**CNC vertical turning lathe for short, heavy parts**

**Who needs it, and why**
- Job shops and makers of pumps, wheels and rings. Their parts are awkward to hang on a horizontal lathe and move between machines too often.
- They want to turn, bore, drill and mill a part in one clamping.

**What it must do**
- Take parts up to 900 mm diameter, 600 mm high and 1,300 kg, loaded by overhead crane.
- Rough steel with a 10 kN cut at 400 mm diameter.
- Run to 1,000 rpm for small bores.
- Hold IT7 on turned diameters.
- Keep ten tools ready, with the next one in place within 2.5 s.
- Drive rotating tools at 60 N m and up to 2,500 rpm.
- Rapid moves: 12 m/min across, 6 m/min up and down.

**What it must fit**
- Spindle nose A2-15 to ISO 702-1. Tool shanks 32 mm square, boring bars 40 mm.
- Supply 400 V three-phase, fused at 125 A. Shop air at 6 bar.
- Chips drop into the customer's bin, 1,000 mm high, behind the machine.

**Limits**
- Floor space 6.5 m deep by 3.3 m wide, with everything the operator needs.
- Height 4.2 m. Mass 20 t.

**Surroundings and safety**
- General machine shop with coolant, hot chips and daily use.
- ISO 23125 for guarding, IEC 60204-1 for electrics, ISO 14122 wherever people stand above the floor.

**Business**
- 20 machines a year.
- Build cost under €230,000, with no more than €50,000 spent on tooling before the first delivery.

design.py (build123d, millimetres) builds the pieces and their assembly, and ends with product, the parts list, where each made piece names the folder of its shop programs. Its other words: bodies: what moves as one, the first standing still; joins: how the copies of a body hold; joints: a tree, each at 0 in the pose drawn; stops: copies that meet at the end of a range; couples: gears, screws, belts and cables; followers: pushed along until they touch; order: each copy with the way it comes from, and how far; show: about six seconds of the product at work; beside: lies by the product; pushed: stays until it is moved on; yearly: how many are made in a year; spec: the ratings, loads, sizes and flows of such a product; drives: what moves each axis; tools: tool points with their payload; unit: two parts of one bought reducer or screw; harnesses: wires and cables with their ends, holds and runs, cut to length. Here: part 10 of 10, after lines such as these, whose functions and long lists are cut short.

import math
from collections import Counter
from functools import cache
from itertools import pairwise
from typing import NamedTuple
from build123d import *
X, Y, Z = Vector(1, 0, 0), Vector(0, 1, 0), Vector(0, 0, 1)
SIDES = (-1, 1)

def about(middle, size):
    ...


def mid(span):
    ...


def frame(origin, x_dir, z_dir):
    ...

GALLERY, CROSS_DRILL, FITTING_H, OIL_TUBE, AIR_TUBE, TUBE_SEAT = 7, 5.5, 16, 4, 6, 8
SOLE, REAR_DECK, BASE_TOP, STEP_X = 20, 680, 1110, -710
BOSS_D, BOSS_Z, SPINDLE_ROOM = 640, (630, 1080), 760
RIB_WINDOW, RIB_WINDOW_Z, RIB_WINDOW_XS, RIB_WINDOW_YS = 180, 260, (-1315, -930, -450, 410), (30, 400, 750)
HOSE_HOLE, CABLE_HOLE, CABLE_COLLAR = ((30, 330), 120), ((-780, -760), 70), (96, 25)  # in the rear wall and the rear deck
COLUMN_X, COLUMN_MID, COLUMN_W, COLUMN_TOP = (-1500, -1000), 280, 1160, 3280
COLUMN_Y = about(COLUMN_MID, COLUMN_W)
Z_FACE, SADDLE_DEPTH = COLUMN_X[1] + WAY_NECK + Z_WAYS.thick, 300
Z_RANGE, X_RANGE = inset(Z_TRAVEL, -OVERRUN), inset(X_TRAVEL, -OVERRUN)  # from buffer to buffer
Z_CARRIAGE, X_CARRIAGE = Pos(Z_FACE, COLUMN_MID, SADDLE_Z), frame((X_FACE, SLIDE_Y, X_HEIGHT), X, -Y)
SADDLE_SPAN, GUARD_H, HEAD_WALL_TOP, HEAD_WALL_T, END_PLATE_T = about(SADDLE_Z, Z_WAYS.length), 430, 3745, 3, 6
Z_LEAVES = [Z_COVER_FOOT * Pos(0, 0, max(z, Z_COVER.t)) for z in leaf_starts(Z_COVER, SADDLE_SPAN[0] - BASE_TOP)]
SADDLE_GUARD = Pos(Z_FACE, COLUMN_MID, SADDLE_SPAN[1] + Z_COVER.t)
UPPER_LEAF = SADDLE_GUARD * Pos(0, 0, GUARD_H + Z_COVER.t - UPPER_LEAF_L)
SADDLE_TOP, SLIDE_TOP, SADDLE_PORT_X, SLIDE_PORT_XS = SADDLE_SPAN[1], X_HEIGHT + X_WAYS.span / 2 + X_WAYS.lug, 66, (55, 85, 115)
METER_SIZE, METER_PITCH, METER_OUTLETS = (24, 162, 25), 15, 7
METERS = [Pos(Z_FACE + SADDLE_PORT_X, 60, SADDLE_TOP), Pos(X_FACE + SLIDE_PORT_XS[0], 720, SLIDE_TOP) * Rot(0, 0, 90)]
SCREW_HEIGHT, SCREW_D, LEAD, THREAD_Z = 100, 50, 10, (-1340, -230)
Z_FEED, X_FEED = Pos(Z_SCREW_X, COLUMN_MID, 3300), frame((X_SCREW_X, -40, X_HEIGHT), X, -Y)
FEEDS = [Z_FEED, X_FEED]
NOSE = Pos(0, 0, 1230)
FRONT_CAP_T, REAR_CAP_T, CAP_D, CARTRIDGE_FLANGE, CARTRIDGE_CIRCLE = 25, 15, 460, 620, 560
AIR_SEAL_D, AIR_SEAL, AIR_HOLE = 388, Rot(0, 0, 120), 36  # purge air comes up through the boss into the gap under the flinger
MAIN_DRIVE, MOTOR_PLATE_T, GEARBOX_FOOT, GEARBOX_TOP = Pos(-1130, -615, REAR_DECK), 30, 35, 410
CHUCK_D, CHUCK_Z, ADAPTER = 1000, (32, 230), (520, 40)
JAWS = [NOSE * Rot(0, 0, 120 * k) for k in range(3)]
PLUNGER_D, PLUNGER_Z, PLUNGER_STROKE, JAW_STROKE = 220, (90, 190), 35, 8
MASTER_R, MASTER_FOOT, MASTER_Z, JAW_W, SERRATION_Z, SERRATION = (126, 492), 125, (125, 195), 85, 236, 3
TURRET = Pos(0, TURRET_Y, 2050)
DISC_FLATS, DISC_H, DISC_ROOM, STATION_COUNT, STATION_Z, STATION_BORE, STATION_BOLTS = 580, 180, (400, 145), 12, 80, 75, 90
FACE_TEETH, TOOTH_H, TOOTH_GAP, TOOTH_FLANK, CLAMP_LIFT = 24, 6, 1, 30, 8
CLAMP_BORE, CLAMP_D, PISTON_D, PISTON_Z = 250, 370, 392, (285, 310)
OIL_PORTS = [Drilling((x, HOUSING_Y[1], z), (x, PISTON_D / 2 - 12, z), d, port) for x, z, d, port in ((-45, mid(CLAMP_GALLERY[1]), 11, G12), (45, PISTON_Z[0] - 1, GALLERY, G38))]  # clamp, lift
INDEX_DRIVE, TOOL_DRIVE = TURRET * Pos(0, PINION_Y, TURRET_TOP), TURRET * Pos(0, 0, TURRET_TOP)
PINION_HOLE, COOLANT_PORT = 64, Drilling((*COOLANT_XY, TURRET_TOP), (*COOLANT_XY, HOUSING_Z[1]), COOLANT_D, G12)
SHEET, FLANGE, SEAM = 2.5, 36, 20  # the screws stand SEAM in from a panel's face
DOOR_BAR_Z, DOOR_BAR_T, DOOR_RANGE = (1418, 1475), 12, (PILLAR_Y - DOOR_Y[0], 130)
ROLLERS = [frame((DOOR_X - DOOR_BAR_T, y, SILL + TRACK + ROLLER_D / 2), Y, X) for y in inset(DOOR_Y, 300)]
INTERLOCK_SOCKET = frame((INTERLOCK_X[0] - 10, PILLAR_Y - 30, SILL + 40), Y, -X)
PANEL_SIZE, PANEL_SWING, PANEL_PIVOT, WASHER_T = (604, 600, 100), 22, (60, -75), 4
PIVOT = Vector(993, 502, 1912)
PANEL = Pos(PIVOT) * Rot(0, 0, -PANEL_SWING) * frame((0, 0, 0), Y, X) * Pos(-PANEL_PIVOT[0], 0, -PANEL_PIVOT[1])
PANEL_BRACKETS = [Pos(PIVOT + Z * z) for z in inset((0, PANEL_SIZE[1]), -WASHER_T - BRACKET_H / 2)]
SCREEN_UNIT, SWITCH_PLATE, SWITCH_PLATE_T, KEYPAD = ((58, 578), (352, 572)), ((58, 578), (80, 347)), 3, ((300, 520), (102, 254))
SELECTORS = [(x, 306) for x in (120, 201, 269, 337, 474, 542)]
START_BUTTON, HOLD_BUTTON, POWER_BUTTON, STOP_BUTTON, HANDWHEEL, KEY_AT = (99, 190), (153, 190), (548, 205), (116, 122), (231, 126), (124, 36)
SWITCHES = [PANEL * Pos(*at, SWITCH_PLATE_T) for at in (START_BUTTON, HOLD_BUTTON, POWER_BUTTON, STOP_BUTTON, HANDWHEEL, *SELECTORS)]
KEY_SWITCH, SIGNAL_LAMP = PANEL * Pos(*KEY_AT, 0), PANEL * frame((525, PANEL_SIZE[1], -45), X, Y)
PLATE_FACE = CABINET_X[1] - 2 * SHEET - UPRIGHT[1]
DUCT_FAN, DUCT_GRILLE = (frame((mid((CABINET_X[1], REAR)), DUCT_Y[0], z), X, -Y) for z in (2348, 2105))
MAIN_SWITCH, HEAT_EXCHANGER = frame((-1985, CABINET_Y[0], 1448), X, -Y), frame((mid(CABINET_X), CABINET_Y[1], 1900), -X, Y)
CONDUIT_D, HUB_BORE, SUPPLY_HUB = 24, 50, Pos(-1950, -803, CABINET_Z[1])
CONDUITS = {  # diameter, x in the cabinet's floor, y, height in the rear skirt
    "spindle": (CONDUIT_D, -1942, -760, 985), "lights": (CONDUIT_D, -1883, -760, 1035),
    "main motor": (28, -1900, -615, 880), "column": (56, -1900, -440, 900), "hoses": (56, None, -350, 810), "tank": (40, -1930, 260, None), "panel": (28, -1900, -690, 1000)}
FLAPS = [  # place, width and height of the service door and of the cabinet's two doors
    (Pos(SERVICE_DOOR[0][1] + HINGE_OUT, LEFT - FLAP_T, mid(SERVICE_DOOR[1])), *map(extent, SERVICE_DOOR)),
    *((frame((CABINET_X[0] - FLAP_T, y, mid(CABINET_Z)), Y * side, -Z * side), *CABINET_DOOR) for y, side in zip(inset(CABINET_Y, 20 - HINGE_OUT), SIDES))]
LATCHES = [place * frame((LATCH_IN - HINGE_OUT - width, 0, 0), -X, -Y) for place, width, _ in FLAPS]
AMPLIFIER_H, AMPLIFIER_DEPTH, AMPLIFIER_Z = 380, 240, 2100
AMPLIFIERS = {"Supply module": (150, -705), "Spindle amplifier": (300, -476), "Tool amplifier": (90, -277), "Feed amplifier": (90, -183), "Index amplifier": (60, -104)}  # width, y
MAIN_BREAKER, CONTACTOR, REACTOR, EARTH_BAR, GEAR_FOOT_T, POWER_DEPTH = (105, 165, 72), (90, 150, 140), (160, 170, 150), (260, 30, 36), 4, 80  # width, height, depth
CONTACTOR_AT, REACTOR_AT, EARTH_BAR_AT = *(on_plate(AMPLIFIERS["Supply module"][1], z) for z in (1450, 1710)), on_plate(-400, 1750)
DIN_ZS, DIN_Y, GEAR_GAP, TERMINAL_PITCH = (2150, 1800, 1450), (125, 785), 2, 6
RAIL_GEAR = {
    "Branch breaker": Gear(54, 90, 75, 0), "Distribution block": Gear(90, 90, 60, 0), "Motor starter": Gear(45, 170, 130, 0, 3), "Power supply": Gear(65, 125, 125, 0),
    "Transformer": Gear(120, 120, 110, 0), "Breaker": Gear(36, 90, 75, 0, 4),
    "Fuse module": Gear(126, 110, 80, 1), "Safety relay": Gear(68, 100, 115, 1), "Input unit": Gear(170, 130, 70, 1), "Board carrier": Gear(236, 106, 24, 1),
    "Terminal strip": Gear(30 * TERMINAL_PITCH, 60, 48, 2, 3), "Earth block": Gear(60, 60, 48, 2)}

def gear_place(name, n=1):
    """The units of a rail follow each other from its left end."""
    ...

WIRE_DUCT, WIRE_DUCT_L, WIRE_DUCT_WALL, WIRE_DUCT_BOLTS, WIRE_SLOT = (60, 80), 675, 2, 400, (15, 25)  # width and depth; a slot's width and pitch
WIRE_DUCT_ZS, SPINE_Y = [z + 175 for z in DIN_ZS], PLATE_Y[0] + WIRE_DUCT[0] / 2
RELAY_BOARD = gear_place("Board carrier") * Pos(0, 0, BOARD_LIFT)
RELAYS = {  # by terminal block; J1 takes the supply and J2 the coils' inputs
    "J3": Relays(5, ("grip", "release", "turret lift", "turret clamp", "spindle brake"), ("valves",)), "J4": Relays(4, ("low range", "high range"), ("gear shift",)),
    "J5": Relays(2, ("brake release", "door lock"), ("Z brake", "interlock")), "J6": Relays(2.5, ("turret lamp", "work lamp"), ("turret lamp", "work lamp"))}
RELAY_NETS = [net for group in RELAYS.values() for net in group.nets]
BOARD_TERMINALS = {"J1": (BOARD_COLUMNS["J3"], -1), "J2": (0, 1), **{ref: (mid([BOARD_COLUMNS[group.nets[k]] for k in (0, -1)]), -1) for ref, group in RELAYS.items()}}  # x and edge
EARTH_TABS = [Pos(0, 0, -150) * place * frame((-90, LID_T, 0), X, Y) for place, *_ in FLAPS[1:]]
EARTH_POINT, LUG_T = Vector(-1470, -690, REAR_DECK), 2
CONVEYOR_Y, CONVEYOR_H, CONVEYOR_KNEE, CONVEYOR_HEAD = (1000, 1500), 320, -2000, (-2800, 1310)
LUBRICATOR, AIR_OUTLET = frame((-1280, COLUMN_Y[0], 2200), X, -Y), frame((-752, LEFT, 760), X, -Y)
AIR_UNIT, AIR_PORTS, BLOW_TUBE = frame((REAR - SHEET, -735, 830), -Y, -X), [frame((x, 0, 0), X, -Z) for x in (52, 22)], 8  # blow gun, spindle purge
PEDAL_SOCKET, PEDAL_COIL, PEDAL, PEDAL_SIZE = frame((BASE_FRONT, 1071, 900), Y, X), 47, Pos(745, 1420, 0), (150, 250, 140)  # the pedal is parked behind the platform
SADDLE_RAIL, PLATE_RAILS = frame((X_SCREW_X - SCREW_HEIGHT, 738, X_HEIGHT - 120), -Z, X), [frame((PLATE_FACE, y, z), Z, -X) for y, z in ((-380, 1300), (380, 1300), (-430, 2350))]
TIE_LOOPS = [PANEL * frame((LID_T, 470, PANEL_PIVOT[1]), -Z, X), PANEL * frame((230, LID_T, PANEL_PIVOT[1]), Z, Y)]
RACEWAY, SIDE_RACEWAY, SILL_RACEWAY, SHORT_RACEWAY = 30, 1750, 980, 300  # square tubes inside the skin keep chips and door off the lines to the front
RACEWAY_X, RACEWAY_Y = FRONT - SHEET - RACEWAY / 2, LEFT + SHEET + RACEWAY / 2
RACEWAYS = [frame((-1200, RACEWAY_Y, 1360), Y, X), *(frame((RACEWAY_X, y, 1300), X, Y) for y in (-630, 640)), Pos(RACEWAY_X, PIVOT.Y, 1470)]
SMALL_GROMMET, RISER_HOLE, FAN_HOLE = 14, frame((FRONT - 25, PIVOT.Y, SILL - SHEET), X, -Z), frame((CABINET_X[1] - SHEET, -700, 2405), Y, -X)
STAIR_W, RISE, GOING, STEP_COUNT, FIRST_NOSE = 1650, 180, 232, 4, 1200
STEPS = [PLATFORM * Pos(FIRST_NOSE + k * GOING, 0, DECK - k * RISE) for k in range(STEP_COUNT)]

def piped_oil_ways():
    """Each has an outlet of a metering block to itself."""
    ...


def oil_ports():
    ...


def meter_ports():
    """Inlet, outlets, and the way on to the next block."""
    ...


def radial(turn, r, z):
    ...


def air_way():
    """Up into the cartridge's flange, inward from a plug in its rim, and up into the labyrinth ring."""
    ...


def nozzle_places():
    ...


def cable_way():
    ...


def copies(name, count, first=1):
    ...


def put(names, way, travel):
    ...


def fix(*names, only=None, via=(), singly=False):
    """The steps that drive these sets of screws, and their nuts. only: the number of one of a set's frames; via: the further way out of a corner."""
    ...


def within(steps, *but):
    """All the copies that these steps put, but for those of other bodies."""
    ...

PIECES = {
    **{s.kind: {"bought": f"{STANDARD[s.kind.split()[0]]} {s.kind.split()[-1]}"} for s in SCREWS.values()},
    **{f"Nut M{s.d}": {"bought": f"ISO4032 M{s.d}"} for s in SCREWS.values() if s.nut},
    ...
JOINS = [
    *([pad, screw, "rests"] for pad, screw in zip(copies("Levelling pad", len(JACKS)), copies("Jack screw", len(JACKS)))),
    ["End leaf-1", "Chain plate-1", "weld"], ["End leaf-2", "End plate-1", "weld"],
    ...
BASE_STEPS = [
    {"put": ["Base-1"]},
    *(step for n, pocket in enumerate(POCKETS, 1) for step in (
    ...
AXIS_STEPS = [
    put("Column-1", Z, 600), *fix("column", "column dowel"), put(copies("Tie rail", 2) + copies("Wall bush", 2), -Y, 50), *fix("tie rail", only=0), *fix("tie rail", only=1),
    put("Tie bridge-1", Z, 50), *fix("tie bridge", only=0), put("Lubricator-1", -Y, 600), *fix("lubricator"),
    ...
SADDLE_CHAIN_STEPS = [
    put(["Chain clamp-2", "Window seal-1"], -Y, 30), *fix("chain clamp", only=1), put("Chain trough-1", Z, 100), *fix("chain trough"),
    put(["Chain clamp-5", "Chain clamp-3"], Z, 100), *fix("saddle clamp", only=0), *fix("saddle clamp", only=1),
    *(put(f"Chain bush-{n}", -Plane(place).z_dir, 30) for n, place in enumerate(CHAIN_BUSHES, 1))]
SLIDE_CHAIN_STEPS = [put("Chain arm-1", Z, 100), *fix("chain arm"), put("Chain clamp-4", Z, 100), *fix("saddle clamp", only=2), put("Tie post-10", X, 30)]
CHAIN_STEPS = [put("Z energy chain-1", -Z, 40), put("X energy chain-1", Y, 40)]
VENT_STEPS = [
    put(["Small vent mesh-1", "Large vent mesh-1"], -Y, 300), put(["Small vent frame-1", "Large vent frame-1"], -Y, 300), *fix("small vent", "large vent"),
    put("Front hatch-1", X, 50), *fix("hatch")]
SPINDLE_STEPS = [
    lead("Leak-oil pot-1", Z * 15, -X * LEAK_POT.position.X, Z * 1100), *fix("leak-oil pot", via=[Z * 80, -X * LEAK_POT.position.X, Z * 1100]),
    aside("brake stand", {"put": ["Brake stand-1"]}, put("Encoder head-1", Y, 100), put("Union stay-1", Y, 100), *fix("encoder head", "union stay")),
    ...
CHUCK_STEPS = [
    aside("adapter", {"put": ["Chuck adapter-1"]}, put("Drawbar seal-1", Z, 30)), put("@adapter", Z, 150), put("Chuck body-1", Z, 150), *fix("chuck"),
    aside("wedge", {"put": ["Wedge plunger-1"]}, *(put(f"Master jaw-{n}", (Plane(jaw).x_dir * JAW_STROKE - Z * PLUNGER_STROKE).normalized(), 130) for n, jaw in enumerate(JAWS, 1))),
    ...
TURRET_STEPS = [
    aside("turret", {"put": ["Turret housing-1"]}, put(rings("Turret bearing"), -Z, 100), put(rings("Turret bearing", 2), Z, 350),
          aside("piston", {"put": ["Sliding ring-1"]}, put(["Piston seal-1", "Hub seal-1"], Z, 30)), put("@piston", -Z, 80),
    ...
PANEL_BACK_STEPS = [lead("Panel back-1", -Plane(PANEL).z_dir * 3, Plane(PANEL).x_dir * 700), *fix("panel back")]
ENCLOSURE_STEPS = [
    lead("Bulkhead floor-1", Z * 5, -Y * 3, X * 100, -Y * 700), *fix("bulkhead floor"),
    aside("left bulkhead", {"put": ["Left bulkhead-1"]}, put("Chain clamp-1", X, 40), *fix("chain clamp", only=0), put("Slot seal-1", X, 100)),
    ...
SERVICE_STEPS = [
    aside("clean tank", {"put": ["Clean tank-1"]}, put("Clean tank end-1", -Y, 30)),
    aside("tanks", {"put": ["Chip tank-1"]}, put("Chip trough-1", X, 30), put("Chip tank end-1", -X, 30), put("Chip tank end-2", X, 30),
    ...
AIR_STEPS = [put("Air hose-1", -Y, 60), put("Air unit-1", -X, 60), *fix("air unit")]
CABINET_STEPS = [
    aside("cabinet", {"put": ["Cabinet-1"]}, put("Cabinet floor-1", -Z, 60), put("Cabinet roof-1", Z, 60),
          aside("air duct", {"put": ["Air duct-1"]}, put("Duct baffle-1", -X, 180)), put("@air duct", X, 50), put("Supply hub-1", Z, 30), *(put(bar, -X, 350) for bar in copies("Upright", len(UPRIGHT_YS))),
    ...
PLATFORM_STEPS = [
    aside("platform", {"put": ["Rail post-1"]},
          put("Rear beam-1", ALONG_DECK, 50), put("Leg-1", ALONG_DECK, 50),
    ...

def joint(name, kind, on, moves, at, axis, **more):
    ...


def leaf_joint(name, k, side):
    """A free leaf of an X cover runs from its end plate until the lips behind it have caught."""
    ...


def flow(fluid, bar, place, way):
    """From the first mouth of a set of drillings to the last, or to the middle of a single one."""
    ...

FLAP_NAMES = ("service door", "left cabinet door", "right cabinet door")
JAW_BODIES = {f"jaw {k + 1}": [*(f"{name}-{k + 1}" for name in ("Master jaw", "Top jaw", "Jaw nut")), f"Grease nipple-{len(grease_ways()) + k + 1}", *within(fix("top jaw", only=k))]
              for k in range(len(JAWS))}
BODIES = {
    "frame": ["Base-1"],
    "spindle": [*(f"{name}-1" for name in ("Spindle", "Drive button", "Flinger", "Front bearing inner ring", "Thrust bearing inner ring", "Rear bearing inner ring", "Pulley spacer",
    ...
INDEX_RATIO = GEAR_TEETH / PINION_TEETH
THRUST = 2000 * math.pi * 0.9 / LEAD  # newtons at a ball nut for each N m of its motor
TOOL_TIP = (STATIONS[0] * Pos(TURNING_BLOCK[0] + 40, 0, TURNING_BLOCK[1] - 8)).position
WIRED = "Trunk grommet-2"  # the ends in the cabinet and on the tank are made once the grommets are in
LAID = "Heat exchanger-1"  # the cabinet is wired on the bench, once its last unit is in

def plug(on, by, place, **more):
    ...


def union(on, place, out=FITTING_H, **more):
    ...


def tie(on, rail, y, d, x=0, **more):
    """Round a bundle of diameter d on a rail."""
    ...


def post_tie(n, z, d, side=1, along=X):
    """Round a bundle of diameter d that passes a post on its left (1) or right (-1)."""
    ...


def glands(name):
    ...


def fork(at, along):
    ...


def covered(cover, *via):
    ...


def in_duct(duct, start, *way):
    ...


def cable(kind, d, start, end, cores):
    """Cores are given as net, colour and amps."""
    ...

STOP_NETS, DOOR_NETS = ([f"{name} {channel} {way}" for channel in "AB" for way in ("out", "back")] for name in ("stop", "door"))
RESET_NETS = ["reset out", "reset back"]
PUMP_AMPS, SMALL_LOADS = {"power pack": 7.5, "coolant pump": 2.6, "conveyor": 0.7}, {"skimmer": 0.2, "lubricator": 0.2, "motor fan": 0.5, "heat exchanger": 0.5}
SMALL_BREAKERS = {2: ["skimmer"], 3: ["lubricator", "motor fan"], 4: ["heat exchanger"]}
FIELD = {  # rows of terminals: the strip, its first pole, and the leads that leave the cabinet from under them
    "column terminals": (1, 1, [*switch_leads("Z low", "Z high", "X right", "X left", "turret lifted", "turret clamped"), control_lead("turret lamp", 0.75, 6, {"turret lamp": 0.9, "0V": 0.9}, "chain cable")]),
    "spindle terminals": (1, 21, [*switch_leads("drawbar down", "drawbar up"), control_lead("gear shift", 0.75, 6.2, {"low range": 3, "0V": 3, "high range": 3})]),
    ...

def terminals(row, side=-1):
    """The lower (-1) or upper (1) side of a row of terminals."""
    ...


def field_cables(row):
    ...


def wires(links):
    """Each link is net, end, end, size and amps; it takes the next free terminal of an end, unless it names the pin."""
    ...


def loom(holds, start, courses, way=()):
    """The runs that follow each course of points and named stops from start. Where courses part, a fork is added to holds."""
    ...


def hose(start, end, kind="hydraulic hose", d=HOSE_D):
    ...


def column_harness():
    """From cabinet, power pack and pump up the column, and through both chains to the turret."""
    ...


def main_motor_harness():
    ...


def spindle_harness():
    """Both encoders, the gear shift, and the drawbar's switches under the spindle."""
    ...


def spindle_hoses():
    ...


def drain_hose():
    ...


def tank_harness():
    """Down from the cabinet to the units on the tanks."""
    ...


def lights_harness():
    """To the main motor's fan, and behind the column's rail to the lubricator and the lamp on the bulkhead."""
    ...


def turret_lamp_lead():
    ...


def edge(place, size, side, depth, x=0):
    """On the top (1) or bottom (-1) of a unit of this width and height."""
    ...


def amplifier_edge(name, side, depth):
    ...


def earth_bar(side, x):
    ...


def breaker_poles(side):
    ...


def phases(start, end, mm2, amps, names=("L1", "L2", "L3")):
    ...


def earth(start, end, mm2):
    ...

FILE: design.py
def supply_harness():
    """The building's supply, from the hub to main breaker and earth bar."""
    ends = {"supply": {"by": "open", "at": SUPPLY_HUB.position + Z * 40, "out": -Z}, "breaker": breaker_poles(1), "earth": earth_bar(1, 118)}
    holds = {"side": fork(SUPPLY_HUB.position - Z * 440, Z)}
    runs = [covered("ties", "supply", 495, "side", 475, "breaker"), ["side", 520, (-1830, -800, 1870), (-1800, -650, 1850), "earth"]]
    return {"name": "Supply", "after": WIRED, "ends": ends, "holds": holds, "runs": runs, "wires": wires([*phases("supply", "breaker", 50, 94), earth("supply", "earth", 25)])}


def drive_feeds():
    """From the main breaker through contactor and reactor to the supply module."""
    poles = [breaker_poles(-1), *(plug(on, "ferrule", edge(place, size, side, POWER_DEPTH), pitch=24)
                                  for on, place, size in (("Main contactor-1", CONTACTOR_AT, CONTACTOR), ("Line reactor-1", REACTOR_AT, REACTOR)) for side in SIDES),
             plug("Supply module-1", "ferrule", amplifier_edge("Supply module", -1, POWER_DEPTH), pitch=24)]
    return [{"name": f"{name} feed", "after": LAID, "ends": {"source": poles[2 * k], "load": poles[2 * k + 1]}, "runs": [["source", length, "load"]], "wires": wires(phases("source", "load", 50, 80))}
            for k, (name, length) in enumerate((("Contactor", 220), ("Reactor", 93), ("Module", 109)))]


def gear_rows(links, share):
    """The rows of terminals that links name, such as "Breaker-1 top", at this share of each unit's depth."""
    rows = Counter(end for link in links for end in link[1:3] if end.endswith((" top", " bottom")))
    ends = {}
    for row, count in rows.items():
        copy, side = row.rsplit(" ", 1)
        name, n = copy.split("-")
        g = RAIL_GEAR[name]
        ends[row] = plug(copy, "ferrule", edge(gear_place(name, int(n)), g, SIDES[side == "top"], share * g.depth), pitch=min(g.width // count, 18))
    return ends

def through_ducts(depth, at, out):
    """The course from the middle of the upright duct to the slot that lies nearest to a terminal, and out of it."""
    x, pitch = PLATE_FACE - depth, WIRE_SLOT[1]
    level = min((z for z in WIRE_DUCT_ZS if (z - at.Z) * out > 0), key=lambda z: abs(z - at.Z))
    side, first = math.copysign(1, at.Y - SPINE_Y), (WIRE_DUCT[0] + pitch) / 2
    ys = [SPINE_Y + side * (first + k * pitch) for k in range(1, 1 + round((abs(at.Y - SPINE_Y) - first) / pitch))]
    return [*((x, y, level) for y in [SPINE_Y, *ys][level == WIRE_DUCT_ZS[1]:]), (x, ys[-1], level - out * (WIRE_DUCT[0] / 2 + 6))]


def ducted(name, depth, ends, links, courses, holds):
    """A harness in the cabinet's ducts, at this depth. An end that has no course of its own is reached through its nearest slot."""
    holds = holds | {"spine": fork((PLATE_FACE - depth, SPINE_Y, WIRE_DUCT_ZS[1]), Z)}
    led = [course[-1] for course in courses]
    runs = loom(holds, "spine", [*courses, *([*through_ducts(depth, end["at"], round(end["out"].Z)), row] for row, end in ends.items() if row not in led)])
    return {"name": name, "after": LAID, "ends": ends, "holds": holds, "runs": runs, "wires": wires(links)}


def field_cores(rows):
    return [(row, end, net, amps) for row in rows for *_, end, cores in FIELD[row][2] for net, _, amps in cores]


def mains_harness():
    """400 V and 230 V: from the main breaker's taps to starters, 24 V supply, transformer and their loads."""
    depth, rows, block_out = 20, ("lubricator terminals", "tank terminals"), "Distribution block-1 top"
    feeds = {name: f"Motor starter-{n}" for n, name in enumerate(PUMP_AMPS, 1)} | {name: f"Breaker-{n}" for n, names in SMALL_BREAKERS.items() for name in names}
    links = [
        *phases("taps", "Branch breaker-1 top", 6, 13), *phases("Branch breaker-1 bottom", "Distribution block-1 bottom", 4, 13),
        *(link for name, amps in PUMP_AMPS.items() for link in phases(block_out, f"{feeds[name]} top", 2.5 if amps > 5 else 1.5, amps)),
        *phases(block_out, "Power supply-1 top", 1.5, 1), *phases("Distribution block-1 bottom", "Breaker-1 top", 1.5, 1, ("L1", "L2")),
        *phases("Breaker-1 bottom", "Transformer-1 bottom", 1.5, 1, ("L1", "L2")),
        *((net, "Transformer-1 top", f"Breaker-{n} top", "1.5 mm2 red", sum(map(SMALL_LOADS.get, names))) for n, names in SMALL_BREAKERS.items() for net in ("230V L", "230V N")),
        *(earth("Earth block-1 top", row, 1.5) if net == "PE" else (net, f"{feeds[end]} bottom", row, f"1.5 mm2 {'black 600 V' if end in PUMP_AMPS else 'red'}", amps)
          for row, end, net, amps in field_cores(rows)),
        *((f"heat exchanger {pole}", f"{feeds['heat exchanger']} bottom", "heat exchanger", "1.5 mm2 red", SMALL_LOADS["heat exchanger"]) for pole in "LN"),
        *(earth("Earth block-1 top", end, 1.5) for end in ("heat exchanger", "Power supply-1 top", "Transformer-1 bottom")), earth("earth bar", "Earth block-1 top", 6),
        ("230V N>PE", "Transformer-1 top", "Earth block-1 top", "1.5 mm2 green-yellow", 0)]
    taps = MAIN_SWITCH * frame((0, -40, -SHEET - MAIN_BREAKER[2]), X, -Z)
    ends = {**gear_rows(links, 0.4), **terminals(rows[0], 1), **terminals(rows[1], 1), "earth bar": earth_bar(-1, -97),
            "taps": plug("Main breaker-1", "ferrule", taps, pitch=35), "heat exchanger": plug("Heat exchanger-1", "lead", HEAT_EXCHANGER * frame((-50, -280, 0), X, -Z))}
    holds = {"rail": tie("Plate rail-1", PLATE_RAILS[0], -160, 10, 8)}
    courses = [[*through_ducts(depth, Vector(0, -500, 0), 1), (PLATE_FACE - depth, -500, 1380), tuple(holds["rail"]["at"] + Y * 35), "rail", tuple(taps.position + Y * 130), "taps"],
               [*through_ducts(depth, Vector(0, DIN_Y[1] - 10, DIN_ZS[1]), -1), (PLATE_FACE - 60, DIN_Y[1] - 10, 1700), "heat exchanger"]]
    return ducted("Mains", depth, ends, links, courses, holds)


def control_harness():
    """24 V: supplies, inputs, relay outputs and the safety circuits."""
    depth, rows = 54, [row for row in FIELD if row not in ("lubricator terminals", "tank terminals")]
    fuses, fused, safety, guarded, inputs, outputs = (f"{name}-1 {side}" for name in ("Fuse module", "Safety relay", "Input unit") for side in ("bottom", "top"))
    switched = {net: f"{ref}.{n}" for ref, group in RELAYS.items() for n, net in enumerate(group.nets, 1)}
    returns = {end: f"{ref}.{n}" for ref, group in RELAYS.items() for n, end in enumerate(group.returns, len(group.nets) + 1)}
    sources = {"+24V": fuses, **dict.fromkeys(STOP_NETS + RESET_NETS + DOOR_NETS, safety), **switched}
    loads = {guarded: 1.5, outputs: 0.6, "fan": 1.3, **dict.fromkeys(AMPLIFIERS, 0.6)}
    circuits = [
        *((net, "Power supply-1 bottom", end, 10) for n, net in enumerate(("+24V", "0V"), 1) for end in (fused, f"J1.{n}")),
        *((net, fused, end, amps) for end, amps in loads.items() for net in ("+24V", "0V")),
        *((net, returns.get(end, fuses) if net == "0V" else "earth bar" if net == "PE" else sources.get(net, inputs), row, amps) for row, end, net, amps in field_cores(rows)),
        *((f"{net} coil", outputs, f"J2.{n}", 0.02) for n, net in enumerate(reversed(RELAY_NETS), 1)),
        *((net, start, f"Motor starter-{n} bottom", 0.15) for n, name in enumerate(PUMP_AMPS, 1) for net, start in ((f"{name} on", outputs), ("0V", fused))),
        ("brake release", switched["brake release"], guarded, 1.2), ("Z brake", guarded, "Feed amplifier", 1.2), ("0V", returns["Z brake"], "Feed amplifier", 1.2),
        ("starters enabled", guarded, outputs, 0.5), *((f"drives enabled {channel}", guarded, "Supply module", 0.05) for channel in "AB"),
        ("contactor on", guarded, "contactor", 0.6), ("0V", fused, "contactor", 0.6), *((f"contactor open {way}", guarded, "contactor", 0.02) for way in ("out", "back"))]
    links = [earth(start, end, 1.5) if net == "PE" else (net, start, end, f"{2.5 if amps > 5 else 1 if amps > 2 else 0.5} mm2 {'white' if net == '0V' else 'blue'}", amps)
             for net, start, end, amps in circuits]
    ends = {
        **gear_rows(links, 0.6), **{row: terminals(row, 1)[row] for row in rows}, "earth bar": earth_bar(-1, -54),
        **{ref: {"board": "Relay board-1", "ref": ref, "out": Z * side} for ref, (_, side) in BOARD_TERMINALS.items()},
        **{name: plug(f"{name}-1", "ferrule", amplifier_edge(name, 1, 100), pitch=5) for name in AMPLIFIERS},
        "contactor": plug("Main contactor-1", "ferrule", CONTACTOR_AT * frame((-CONTACTOR[0] / 2, 40, depth), Z, -X), pitch=9),
        "fan": plug("Duct fan-1", "lead", DUCT_FAN * frame((0, 0, -38), X, -Z))}
    holds = {f"rail {k}": tie("Plate rail-3", PLATE_RAILS[2], y, 10) for k, y in enumerate((240, 110, -110, -260), 1)}
    x, _, z = holds["rail 1"]["at"]
    drops = {name: (x, y + 45, z) for name, (_, y) in AMPLIFIERS.items()}
    rail = [*((PLATE_FACE - depth, SPINE_Y, level) for level in (WIRE_DUCT_ZS[0], z)), *sorted([*holds, *drops.values()], key=lambda stop: -holds[stop]["at"].Y if stop in holds else -stop[1])]
    courses = [
        *([*through_ducts(depth, (RELAY_BOARD * Pos(column, 0, 0)).position, side), ref] for ref, (column, side) in BOARD_TERMINALS.items()),
        *([*rail[:rail.index(drop) + 1], name] for name, drop in drops.items()),
        [*rail, (PLATE_FACE - 50, -750, 2385), *(tuple(FAN_HOLE.position + X * side * 40) for side in SIDES), "fan"], [*through_ducts(depth, Vector(0, -610, 0), 1), "contactor"]]
    return ducted("Control", depth, ends, links, courses, holds)


def bus_cable(start, end):
    return {"kind": "Cat6", "d": 6, "from": start, "to": end}


def bus_port(x):
    unit = RAIL_GEAR["Input unit"]
    return plug("Input unit-1", "RJ45", gear_place("Input unit") * Pos(x, 0, unit.depth), keyed="marked sleeves")


def servo_bus():
    """Patch leads from the input unit through all the amplifiers."""
    names = list(reversed(AMPLIFIERS))
    ports = [bus_port(60), *(plug(f"{name}-1", "RJ45", amplifier_edge(name, 1 if k else -1, 215 - k % 2 * 40), keyed="marked sleeves") for k, name in enumerate(n for n in names for _ in SIDES))]
    return [{"name": f"{name} bus", "after": LAID, "ends": {"out": ports[2 * k], "in": ports[2 * k + 1]}, "runs": [["out", length, "in"]], "cables": [bus_cable("out", "in")]}
            for k, (name, length) in enumerate(zip(names, (610, 135, 150, 265, 300)))]


def earth_harness():
    """From the earth bar to each amplifier's frame."""
    ends = {"bar": earth_bar(1, -20), **{name: plug(f"{name}-1", "ferrule", amplifier_edge(name, -1, 22) * Pos(16, 0, 0)) for name in AMPLIFIERS}}
    first, level = ends["bar"]["at"], AMPLIFIER_Z - AMPLIFIER_H / 2 - 75
    holds = {"over": fork((first.X, first.Y, level), Y)}
    ys = sorted((ends[name]["at"].Y for name in AMPLIFIERS), key=lambda y: abs(y - first.Y))
    runs = loom(holds, "over", [[*((first.X, y, level) for y in ys if 0 < (y - first.Y) / (ends[name]["at"].Y - first.Y) <= 1), name] for name in AMPLIFIERS] + [["bar"]])
    return {"name": "Earth", "after": LAID, "ends": ends, "holds": holds, "runs": runs, "wires": wires([earth("bar", name, mm2) for name, mm2 in zip(AMPLIFIERS, (25, 16, 10, 10, 10))])}


def door_bonds():
    """From earth bar and earth block, by the plates' rails, to the tabs on the cabinet's doors."""
    sources = earth_bar(-1, 54), plug("Earth block-1", "ferrule", edge(gear_place("Earth block"), RAIL_GEAR["Earth block"], -1, 24))
    return [{"name": f"Door bond {n}", "after": f"Hinge pin-{2 * n + 1}", "ends": {"earth": source, "door": plug(f"Earth tab-{n}", "spade 6.3", tab * Pos(0, 0, 11))},
             "holds": {"rail": tie(f"Plate rail-{n}", rail, side * 262, 4.2)}, "runs": [["earth", *way, "rail"], covered("sleeve", "rail", 660, "door")], "wires": [["PE", "earth.1", "door.1", "4 mm2 green-yellow flex", 0]]}
            for n, (side, source, tab, rail, way) in enumerate(zip(SIDES, sources, EARTH_TABS, PLATE_RAILS, ([565, (-1875, -455, 1660), (-1870, -480, 1560)], [245, (-1830, 600, 1350)])), 1)]


def panel_terminals(on, x, y, z, **more):
    return plug(on, "ferrule", PANEL * frame((x, y, z), X, -Z), pitch=3.5, **more)


def in_panel(x, y):
    return tuple((PANEL * Pos(x, y, PANEL_PIVOT[1])).position)


def front_harness():
    """Through the raceways to interlock and pedal socket, and up through the hollow pivot, twisting along its axis, into the control panel. It carries the base's earth lead."""
    side, sill, right, riser = ([tuple((place * Pos(0, 0, z)).position) for z in (-10, length + 10)] for place, length in zip(RACEWAYS, (SIDE_RACEWAY, SILL_RACEWAY, SHORT_RACEWAY, SHORT_RACEWAY)))
    bracket = [tuple((PANEL_BRACKETS[0] * cable_way() * Pos(0, 0, -30)).position - Z * 14), tuple(PIVOT - Z * 15), tuple(PIVOT + Z * 100)]
    outside = {
        **terminals("front terminals"), "bus": bus_port(-60) | {"fitted_in_place": True}, "earth bar": earth_bar(-1, 11), "base": plug(within(fix("earth"))[0], "ring M8", frame(EARTH_POINT, Z, Y)),
        "interlock": plug("Interlock-1", "M12 8", INTERLOCK_SOCKET, fitted_in_place=True), "pedal": plug("Pedal socket-1", "solder", PEDAL_SOCKET * frame((0, 0, -35), X, -Z))}
    inside = {"panel supply": panel_terminals("Keypad-1", 330, 225, -20), "panel stop": panel_terminals("Keypad-1", 370, 225, -20),
              "control": plug("Screen unit-1", "RJ45", PANEL * frame((260, 520, -50), Y, -Z), exit=-Plane(PANEL).x_dir)}
    holds = {
        **glands("panel"), **{name: tie(f"Plate rail-{k + 1}", PLATE_RAILS[k], y, 18, 7, after=WIRED) for k, (name, y) in enumerate((("rail left", -60), ("rail right", -130)))},
        "rear": fork((-1520, *CONDUITS["panel"][2:]), X), "corner": fork((side[1][0] + 50, *side[1][1:]), X), "jamb": fork((RACEWAY_X, sill[1][1] + 30, sill[1][2]), Y),
        "right": fork(right[1], Y), "riser": {"by": "Small grommet-1", "at": RISER_HOLE.position, "along": Z, "after": WIRED}, "panel": tie("Tie bridge-3", TIE_LOOPS[0], 0, SMALL_GROMMET)}
    runs = [
        ["bus", 720, (-1900, 480, 1450), "rail right"], covered("ties", "front terminals", 205, "rail right", 715, "rail left", 375, "panel floor"),
        ["earth bar", 540, (-1880, -400, 1660), (-1875, -360, 1500), "rail left"], covered("conduit 25", "panel floor", 390, "panel skirt"), ["panel skirt", 75, "rear", 375, "base"],
        in_duct("Side raceway-1", "rear", (-1420, -830, 1200), (side[0][0] - 70, *side[0][1:]), "corner"), ["corner", 235, "interlock"],
        in_duct("Sill raceway-1", "corner", (RACEWAY_X - 120, RACEWAY_Y + 10, side[1][2] - 30), (RACEWAY_X, sill[0][1] - 90, sill[0][2]), "jamb"),
        in_duct("Short raceway-1", "jamb", "right"), covered("conduit 8", "right", 740, (600, 1071, 1200), (520, 1071, 1050), "pedal"),
        ["jamb", 170, "riser", 1035, *riser, *bracket, "panel"],
        ["panel", 300, in_panel(110, 570), "control"], *(["panel", length, in_panel(100, 545), in_panel(200, 400), end] for end, length in (("panel supply", 555), ("panel stop", 585)))]
    return {"name": "Front", "after": "Friction washer-1", "ends": inside | {name: end | {"after": WIRED} for name, end in outside.items()}, "holds": holds, "runs": runs,
            "wires": wires([earth("earth bar", "base", 25)]), "cables": [*field_cables("front terminals"), bus_cable("bus", "control")]}


def switch_harness():
    """Inside the control panel: the keypad reads the switches, lights the signal lamp, feeds the screen unit and passes stop button and reset on to the cabinet."""
    devices = {  # where each stands, and its nets
        "Start button-1": (START_BUTTON, ["+24V", "cycle start"]), "Hold button-1": (HOLD_BUTTON, ["+24V", "feed hold"]), "Emergency stop-1": (STOP_BUTTON, STOP_NETS),
        "Key switch-1": (KEY_AT, ["+24V", "program lock"]), "Handwheel-1": (HANDWHEEL, ["+5V", "0V", "wheel A", "wheel B"]), "Power button-1": (POWER_BUTTON, [*RESET_NETS, "ready lamp", "0V"]),
        **{f"Selector-{n}": (at, ["+24V", *(f"selector {n} bit {bit}" for bit in range(3))]) for n, at in enumerate(SELECTORS, 1)}}
    ends = {"keypad": panel_terminals("Keypad-1", mid(KEYPAD[0]), 135, -20), "screen": panel_terminals("Screen unit-1", 440, 400, -50),
            "signal": plug("Signal foot-1", "lead", SIGNAL_LAMP * frame((0, 9.5, -27), X, Y)), **{name: panel_terminals(name, *at, SWITCH_PLATE_T * (at != KEY_AT) - 35) for name, (at, _) in devices.items()}}
    middle, row = mid(KEYPAD[0]), SELECTORS[0][1] - 30
    holds = {"foot": tie("Tie bridge-4", TIE_LOOPS[1], 0, 7), "hub": fork(in_panel(middle, 170), Plane(PANEL).y_dir)}
    xs = sorted((x for x, _ in SELECTORS), key=lambda x: abs(x - middle))
    courses = [
        ["keypad"], ["Power button-1"], *([in_panel(320, 60), "foot", name] for name in list(devices)[:5]),
        *([in_panel(middle, row), *(in_panel(x, row) for x in xs if 0 < (x - middle) / (at - middle) <= 1), f"Selector-{n}"] for n, (at, _) in enumerate(SELECTORS, 1)),
        [in_panel(middle, row), in_panel(middle, 360), "screen"], [in_panel(middle, row), in_panel(middle, 360), in_panel(525, 540), "signal"]]
    links = [*((net, "keypad", name, "0.5 mm2 blue", 0.02) for name, (_, nets) in devices.items() for net in nets),
             *((net, "keypad", "signal", "0.5 mm2 blue", 0.1) for net in ("green lamp", "amber lamp", "red lamp", "0V")),
             *((net, "keypad", "screen", f"1 mm2 {colour}", 2.5) for net, colour in (("+24V", "blue"), ("0V", "white"))), earth("keypad", "screen", 1)]
    return {"name": "Switches", "after": "Friction washer-1", "ends": ends, "holds": holds, "runs": loom(holds, "hub", courses), "wires": wires(links)}


def keypad_bus():
    ends = {name: plug(f"{name}-1", "RJ45", PANEL * frame((490, y, z), X, -Z), exit=Z * way, keyed="marked sleeves") for name, y, z, way in (("Keypad", 200, -20, 1), ("Screen unit", 440, -50, -1))}
    return {"name": "Keypad bus", "after": "Friction washer-1", "ends": ends, "runs": [["Keypad", 245, "Screen unit"]], "cables": [bus_cable(*ends)]}


def pedal_lead():
    """It hangs in one coil at its socket on the apron."""
    coil = [tuple((PEDAL_SOCKET * Pos(0, PEDAL_COIL, 30 + turn / 20) * Rot(0, 0, -turn) * Pos(0, -PEDAL_COIL, 0)).position) for turn in (90, 180, 270)]
    ends = {"socket": plug("Pedal socket-1", "M12 4", PEDAL_SOCKET * frame((0, 0, 14), Y, Z), exit=-Y), "pedal": plug("Pedal-1", "lead", PEDAL * frame((0, -PEDAL_SIZE[1] / 2, 30), X, -Y))}
    kind, _, _, cores = FIELD["front terminals"][2][-1]
    return {"name": "Pedal", "after": "Pedal-1", "ends": ends, "runs": [["socket", 1305, *coil, (700, coil[-1][1], 120), "pedal"]],
            "cables": [cable(kind, 8, "socket", "pedal", cores) | {"colour": "black"}]}


def air_lines():
    """From the air unit to the blow gun's coupling, and through the base to the spindle's labyrinth."""
    blow, purge = (union("Air unit-1", AIR_UNIT * port, after="Air unit-1") for port in AIR_PORTS)
    inlet, window = NOSE * air_way()[0].place, (RIB_WINDOW_YS[0] + 60, RIB_WINDOW_Z - 35)
    ends = {"blow": blow, "purge": purge, "labyrinth": union("Air fitting-1", inlet), "coupling": plug("Air coupling-1", "fitting", AIR_OUTLET * frame((0, 0, -35), X, -Z), after="Air unit-1")}
    holds = {"rear": post_tie(4, 100, 12), "deck": post_tie(5, 100, 12), "spindle": post_tie(3, 190, AIR_TUBE, -1) | {"along": Z}}
    runs = [["blow", 165, "rear"], ["purge", 175, "rear", 665, "deck", 140, "coupling"],
            ["deck", 2160, (CABLE_HOLE[0][0] + 15, CABLE_HOLE[0][1] - 15, REAR_DECK), (-830, -740, 330), (RIB_WINDOW_XS[1] + 40, COLUMN_Y[0], window[1]), (STEP_X, *window), (-260, 220, 110), "spindle"],
            ["spindle", 850, radial(AIR_SEAL, CARTRIDGE_CIRCLE / 2, BOSS_Z[0]), "labyrinth"]]
    return {"name": "Air", "after": "@main drive", "ends": ends, "holds": holds, "runs": runs,
            "cables": [hose("blow", "coupling", "PU hose", BLOW_TUBE), hose("purge", "labyrinth", "PU hose", AIR_TUBE)]}


WAY_TUBES = {  # the metering block's outlet, and the run from it: free lengths, and between them the tie posts with the tie's height
    "Z gib": (2, 390, (7, 110), 365), "Left way": (1, 270), "Z nut": (7, 230), "Right way": (6, 500, (8, 110), 285), "Z side": (5, 525, (8, 135), 344, (9, 110), 400),
    "Left keeper": (3, 410, (7, 135), 355), "Right keeper": (4, 545, (8, 160), 344, (9, 135), 435),
    "X side": (6, 245), "Upper way": (4, 235), "Lower way": (3, 235), "X nut": (1, 445), "X gib": (2, 240), "Upper keeper": (7, 255)}


def way_tube(k, name):
    """From a metering block to one oil port; those in the saddle's sides are reached round the guard."""
    (outlet, *stops, last), port, n = WAY_TUBES[name], oil_ports()[k], k // METER_OUTLETS
    ends = {"outlet": union(f"Metering block-{n + 1}", METERS[n] * Pos(*meter_ports()[outlet], METER_SIZE[2])), "port": union(f"Oil fitting-{k + 1}", port)}
    holds = {f"post {post}": post_tie(post, z, OIL_TUBE, 1, Y) for post, z in stops[1::2]}
    corner = [(Z_FACE, (port * Pos(0, 0, 55)).position.Y, SADDLE_TOP + 20)] * (Plane(port).z_dir != Z)
    run = ["outlet", *(stop for pair in zip(stops[::2], holds) for stop in pair), last, *corner, "port"]
    return {"name": f"{name} oil", "after": "Coupling-2", "ends": ends, "holds": holds, "runs": [run], "cables": [hose("outlet", "port", "PA hose", OIL_TUBE)]}


product = {
    "name": "CNC vertical turning lathe",
    "yearly": 20,
    "pieces": PIECES,
    "bodies": BODIES,
    "joins": JOINS,
    "beside": ["Pedal-1"],
    "joints": [
        joint("spindle", "hinge", "frame", "spindle", NOSE.position, Z),
        joint("motor pulley", "hinge", "frame", "motor pulley", MAIN_DRIVE.position, Z),
        joint("main rotor", "hinge", "frame", "main rotor", MAIN_DRIVE.position + Z * GEARBOX_TOP, Z),
        joint("drawbar", "slide", "spindle", "plunger", NOSE.position, Z, range=about(0, PLUNGER_STROKE)),
        *(joint(name, "slide", "spindle", name, (jaw * Pos(mid(MASTER_R), 0, mid(MASTER_Z))).position, Plane(jaw).x_dir, range=about(0, JAW_STROKE)) for name, jaw in zip(JAW_BODIES, JAWS)),
        joint("z axis", "slide", "frame", "saddle", Z_CARRIAGE.position, Z, range=Z_RANGE),
        joint("z screw", "hinge", "frame", "z screw", Z_FEED.position, Z),
        joint("middle leaf", "slide", "frame", "middle leaf", Z_LEAVES[1].position, Z, range=(Z_LEAVES[0].position.Z - Z_LEAVES[1].position.Z, Z_RANGE[1])),
        joint("upper leaf", "slide", "frame", "upper leaf", UPPER_LEAF.position, Z, range=(COLUMN_TOP - SADDLE_GUARD.position.Z - GUARD_H, Z_RANGE[1])),
        joint("x axis", "slide", "saddle", "slide", X_CARRIAGE.position, Y, range=X_RANGE),
        joint("x screw", "hinge", "saddle", "x screw", X_FEED.position, Y),
        *(leaf_joint(name, k, side) for k, name in ((2, "outer"), (1, "inner")) for side in range(2)),
        joint("turret clamp", "slide", "slide", "sliding ring", TURRET.position + Z * PISTON_Z[0], Z, range=(0, CLAMP_LIFT)),
        joint("turret", "hinge", "slide", "tool disc", TURRET.position, Z, range=(-180, 180), after={"turret clamp": CLAMP_LIFT}),
        joint("index pinion", "hinge", "slide", "index pinion", INDEX_DRIVE.position, Z),
        joint("tool drive", "hinge", "slide", "tool shaft", TOOL_DRIVE.position, Z),
        joint("tool dog", "hinge", "slide", "tool dog", TURRET.position + Z * STATION_Z, Y),
        joint("door", "slide", "frame", "door", ROLLERS[0].position, Y, range=DOOR_RANGE),
        joint("control panel", "hinge", "frame", "control panel", PIVOT, Z, range=(-85, 27), holds_by=["Friction washer-1", "Panel bracket-1"]),
        *(j for k, (name, (hinge, *_), latch, swing) in enumerate(zip(FLAP_NAMES, FLAPS, LATCHES, (155, 238, 100))) for j in (
            joint(name, "hinge", "frame", name, hinge.position, Plane(hinge).z_dir, range=(0, swing), after={f"{name} latch": 90}, lifts_off=True),
            joint(f"{name} latch", "hinge", name, f"{name} latch", latch.position, Plane(latch).z_dir, range=(0, 90), holds_by=[f"Latch body-{k + 1}", f"Latch handle-{k + 1}"]))),
        joint("main switch", "hinge", "frame", "switch handle", MAIN_SWITCH.position, -Y, range=(0, 90), holds_by=["Main switch-1", "Switch handle-1"]),
        joint("conveyor", "hinge", "frame", "conveyor shaft", (CONVEYOR_HEAD[0], mid(CONVEYOR_Y), CONVEYOR_HEAD[1]), Y)],
    "stops": [
        *({"joint": "z axis", "at": at, "between": ["Ball nut-1", buffer]} for at, buffer in zip(Z_RANGE, copies("Z buffer", 2))),
        *({"joint": "x axis", "at": at, "between": ["Ball nut-2", buffer]} for at, buffer in zip(X_RANGE[::-1], copies("X buffer", 2))),
        {"joint": "door", "at": DOOR_RANGE[0], "between": ["Door rib-1", "Left wall-1"]},
        {"joint": "door", "at": DOOR_RANGE[1], "between": ["Door hanger-1", "Door buffer-1"]}],
    "couples": [
        {"follows": "motor pulley", "drive": "spindle", "between": ["Motor pulley-1", "Spindle pulley-1"], "belt": "Belt-1"},
        {"follows": "main rotor", "drive": "motor pulley", "ratio": 1, "between": ["Gearbox input-1", "Gearbox output-1"], "unit": True},  # high range
        {"follows": "z screw", "drive": "z axis", "ratio": -360 / LEAD, "between": ["Ball screw-1", "Ball nut-1"], "unit": True},
        {"follows": "x screw", "drive": "x axis", "ratio": -360 / LEAD, "between": ["Ball screw-2", "Ball nut-2"], "unit": True},
        {"follows": "index pinion", "drive": "turret", "ratio": -INDEX_RATIO, "between": ["Index pinion-1", "Index gear-1"]},
        {"follows": "tool dog", "drive": "tool drive", "ratio": 1, "between": ["Bevel output-1", "Bevel input-1"], "unit": True}],
    "followers": [*({"joint": f"jaw {n}", "between": [f"Master jaw-{n}", "Wedge plunger-1"], "pushed": True} for n in (1, 2, 3)),
                  {"joint": "middle leaf", "between": ["Middle leaf-1", "Top leaf-1", "Bottom leaf-1"], "toward": -1},
                  {"joint": "upper leaf", "between": ["Upper leaf-1", "Saddle guard-1", "Column-1"], "toward": -1},
                  *({"joint": f"outer leaf {n}", "between": [f"Outer leaf-{n}", f"Slide leaf-{n}"], "pushed": True} for n in (1, 2)),
                  *({"joint": f"inner leaf {n}", "between": [f"Inner leaf-{n}", f"Outer leaf-{n}", f"Outer leaf wall-{n}"], "pushed": True} for n in (1, 2))],
    "drives": [
        {"joint": "spindle", "by": ["Main motor case-1", "Main motor shaft-1"], "rated": 640, "peak": 780, "speed": 7200, "brake": True},  # high range; four times the torque in low
        {"joint": "drawbar", "by": ["Chuck cylinder-1", "Chuck piston-1"], "rated": 82000, "peak": 88000, "speed": 15, "brake": True},  # 32 bar, check valves
        {"joint": "z axis", "by": ["Z motor case-1", "Z motor shaft-1"], "rated": 30 * THRUST, "peak": 83 * THRUST, "speed": 7000 / 60, "brake": True},
        {"joint": "x axis", "by": ["X motor case-1", "X motor shaft-1"], "rated": 22 * THRUST, "peak": 64 * THRUST, "speed": 15000 / 60, "brake": False},
        {"joint": "turret clamp", "by": ["Turret housing-1", "Sliding ring-1"], "rated": 92000, "peak": 140000, "speed": 12, "brake": False},  # 70 bar lifts, 20 bar clamps; 52 l/min
        {"joint": "turret", "by": ["Index motor case-1", "Index motor shaft-1"], "rated": 660, "peak": 1400, "speed": 120, "brake": False},
        {"joint": "tool drive", "by": ["Tool motor case-1", "Tool motor shaft-1"], "rated": 70, "peak": 90, "speed": 18000, "brake": False},
        {"joint": "conveyor", "by": ["Conveyor-1", "Conveyor shaft-1"], "rated": 170, "peak": 300, "speed": 48, "brake": False}],
    "tools": [{"on": "Chuck body-1", "at": NOSE.position + Z * CHUCK_Z[1], "payload_kg": 1450}, {"on": "Turning tool-1", "at": TOOL_TIP, "payload_kg": 5}],

    "order": [*BASE_STEPS, *SPINDLE_STEPS, *AXIS_STEPS, *SADDLE_CHAIN_STEPS, *SLIDE_CHAIN_STEPS, *CHAIN_STEPS, *TURRET_STEPS, *CHUCK_STEPS, *SERVICE_STEPS, *VENT_STEPS,
              *ENCLOSURE_STEPS, *AIR_STEPS, put("Pedal-1", Y, 400), *CABINET_STEPS, *PANEL_BACK_STEPS, *PLATFORM_STEPS],
    # Supply: 400 V three-phase, 94 A, through the hub on the cabinet to the main breaker, 125 A, which the lockable handle works. PE goes to the earth bar,
    # and from there to the amplifiers, the base, both cabinet doors, the control panel and the earth block.
    # Main contactor, line reactor and supply module, 80 A; link bars, 600 V DC: spindle amplifier to the main motor, 75 A; tool amplifier to the tool motor, 24 A;
    # feed amplifier to the X and Z motors, 12 A each; index amplifier to the index motor, 6 A; each motor's encoder returns to its amplifier.
    # Branch breaker, 400 V 16 A, and distribution block: starters of power pack 7.5 A, coolant pump 2.6 A and conveyor 0.7 A; power supply; transformer behind Breaker-1.
    # Transformer, 230 V 1.7 A, one leg earthed: Breaker-2 skimmer, Breaker-3 lubricator and the main motor's fan, Breaker-4 heat exchanger.
    # Power supply, 24 V 20 A. Through the fuse module: control panel with its signal lamp, amplifiers' logic, safety relay, input unit, duct fan and all switches.
    # Through the relay board and its four fuses: five valve coils, gear shift, Z brake, door lock and both lamps. The brake's pair joins the Z power cable at the feed amplifier.
    # Safety relay: the stop button drops main contactor, Z brake and starters; stop button or open door take both enables from the drives; the power button resets it.
    # Input unit: two limit switches on each axis, two on the drawbar, two on the turret clamp, oil pressure, door locked and pedal. The bus runs from the control through it to the amplifiers.
    # Power pack, 70 bar, reduced for chuck (32), brake (40), balancers (47, on the accumulator, through their load valves) and turret clamp (20).
    # The rotary union's leak oil falls into the vented pot beside it, which the second stage of the pack's pump sucks empty.
    # Coolant, 4 bar: through the turret to the working station, and to the wash pipe in the trough.
    # Shop air at the air unit's plug: 6 bar to the blow gun, 1 bar to the spindle's labyrinth.
    "harnesses": [column_harness(), main_motor_harness(), spindle_harness(), spindle_hoses(), drain_hose(), tank_harness(), lights_harness(), turret_lamp_lead(), air_lines(),
                  *(way_tube(k, name) for k, name in enumerate(WAY_TUBES)),
                  supply_harness(), *drive_feeds(), mains_harness(), control_harness(), *servo_bus(), earth_harness(), *door_bonds(), front_harness(), switch_harness(), keypad_bus(), pedal_lead()],
    "show": [
        {"move": {"drawbar": -15, "turret clamp": CLAMP_LIFT, "z axis": 100}, "seconds": 0.9},
        {"move": {"turret": 120}, "seconds": 1},
        {"move": {"turret clamp": 0}, "seconds": 0.9},
        {"move": {"spindle": 1200, "x axis": -400, "z axis": -330}, "seconds": 4, "steady": True},
        {"move": {"spindle": 1440, "door": DOOR_RANGE[0]}, "seconds": 0.9},
        {"move": {"spindle": 2160, "x axis": -560, "conveyor": 40}, "seconds": 0.9, "steady": True}],
    "spec": {
        "size": [None, None, 3815],
        "grams": 17e6,  # without oil and coolant
        "volts": 400, "watts": 55000,
        "mates": [
            ["Spindle-1", "A2-15 nose"], ["Door rail-1", "rail 25"],
            *([f"Drive bracket-{n}", "servo 180 input", feed.position, Plane(feed).z_dir] for n, feed in enumerate(FEEDS, 1)),
            ["Turret lid-1", "planetary square 115 mount", INDEX_DRIVE.position, Z],
            ["Switch plate-1", "22 hole", SWITCHES[0].position, Plane(PANEL).z_dir]],
        "work": [
            {"drive": "drawbar", "by": "fluid", "out": "jaw 1", "travel": JAW_STROKE, "newtons": 90000, "rated": 82000},
            {"drive": "x axis", "by": "motor", "out": "x axis", "travel": 765, "newtons": 6000, "rated": 22 * THRUST},
            {"drive": "z axis", "by": "motor", "out": "z axis", "travel": 800, "newtons": 6000, "rated": 30 * THRUST}],
        "loads": [
            {"on": "Chuck body-1", "newtons": 14200, "way": -Z, "at": NOSE.position + Z * CHUCK_Z[1]},
            {"on": "Turning block-1", "newtons": 12000, "way": X, "at": TOOL_TIP},
            {"joint": "spindle", "newton_metres": 2700},
            {"on": "Step-2", "newtons": 1500, "way": -Z, "at": (STEPS[1] * Pos(-10, STAIR_W / 2, 0)).position}],
        "flows": [
            *(flow("mineral oil", bar, TURRET, [port]) for port, bar in zip(OIL_PORTS, (20, 70))),
            {"of": "water", "bar": 4, "bore": 3, "in": (TURRET * COOLANT_PORT.place * Pos(0, 0, -3)).position, "out": (nozzle_places()[0] * Pos(0, 0, 5)).position},
            *(flow("mineral oil", 2, place, way) for place, way in piped_oil_ways()),
            flow("air", 1, NOSE, air_way())]}}
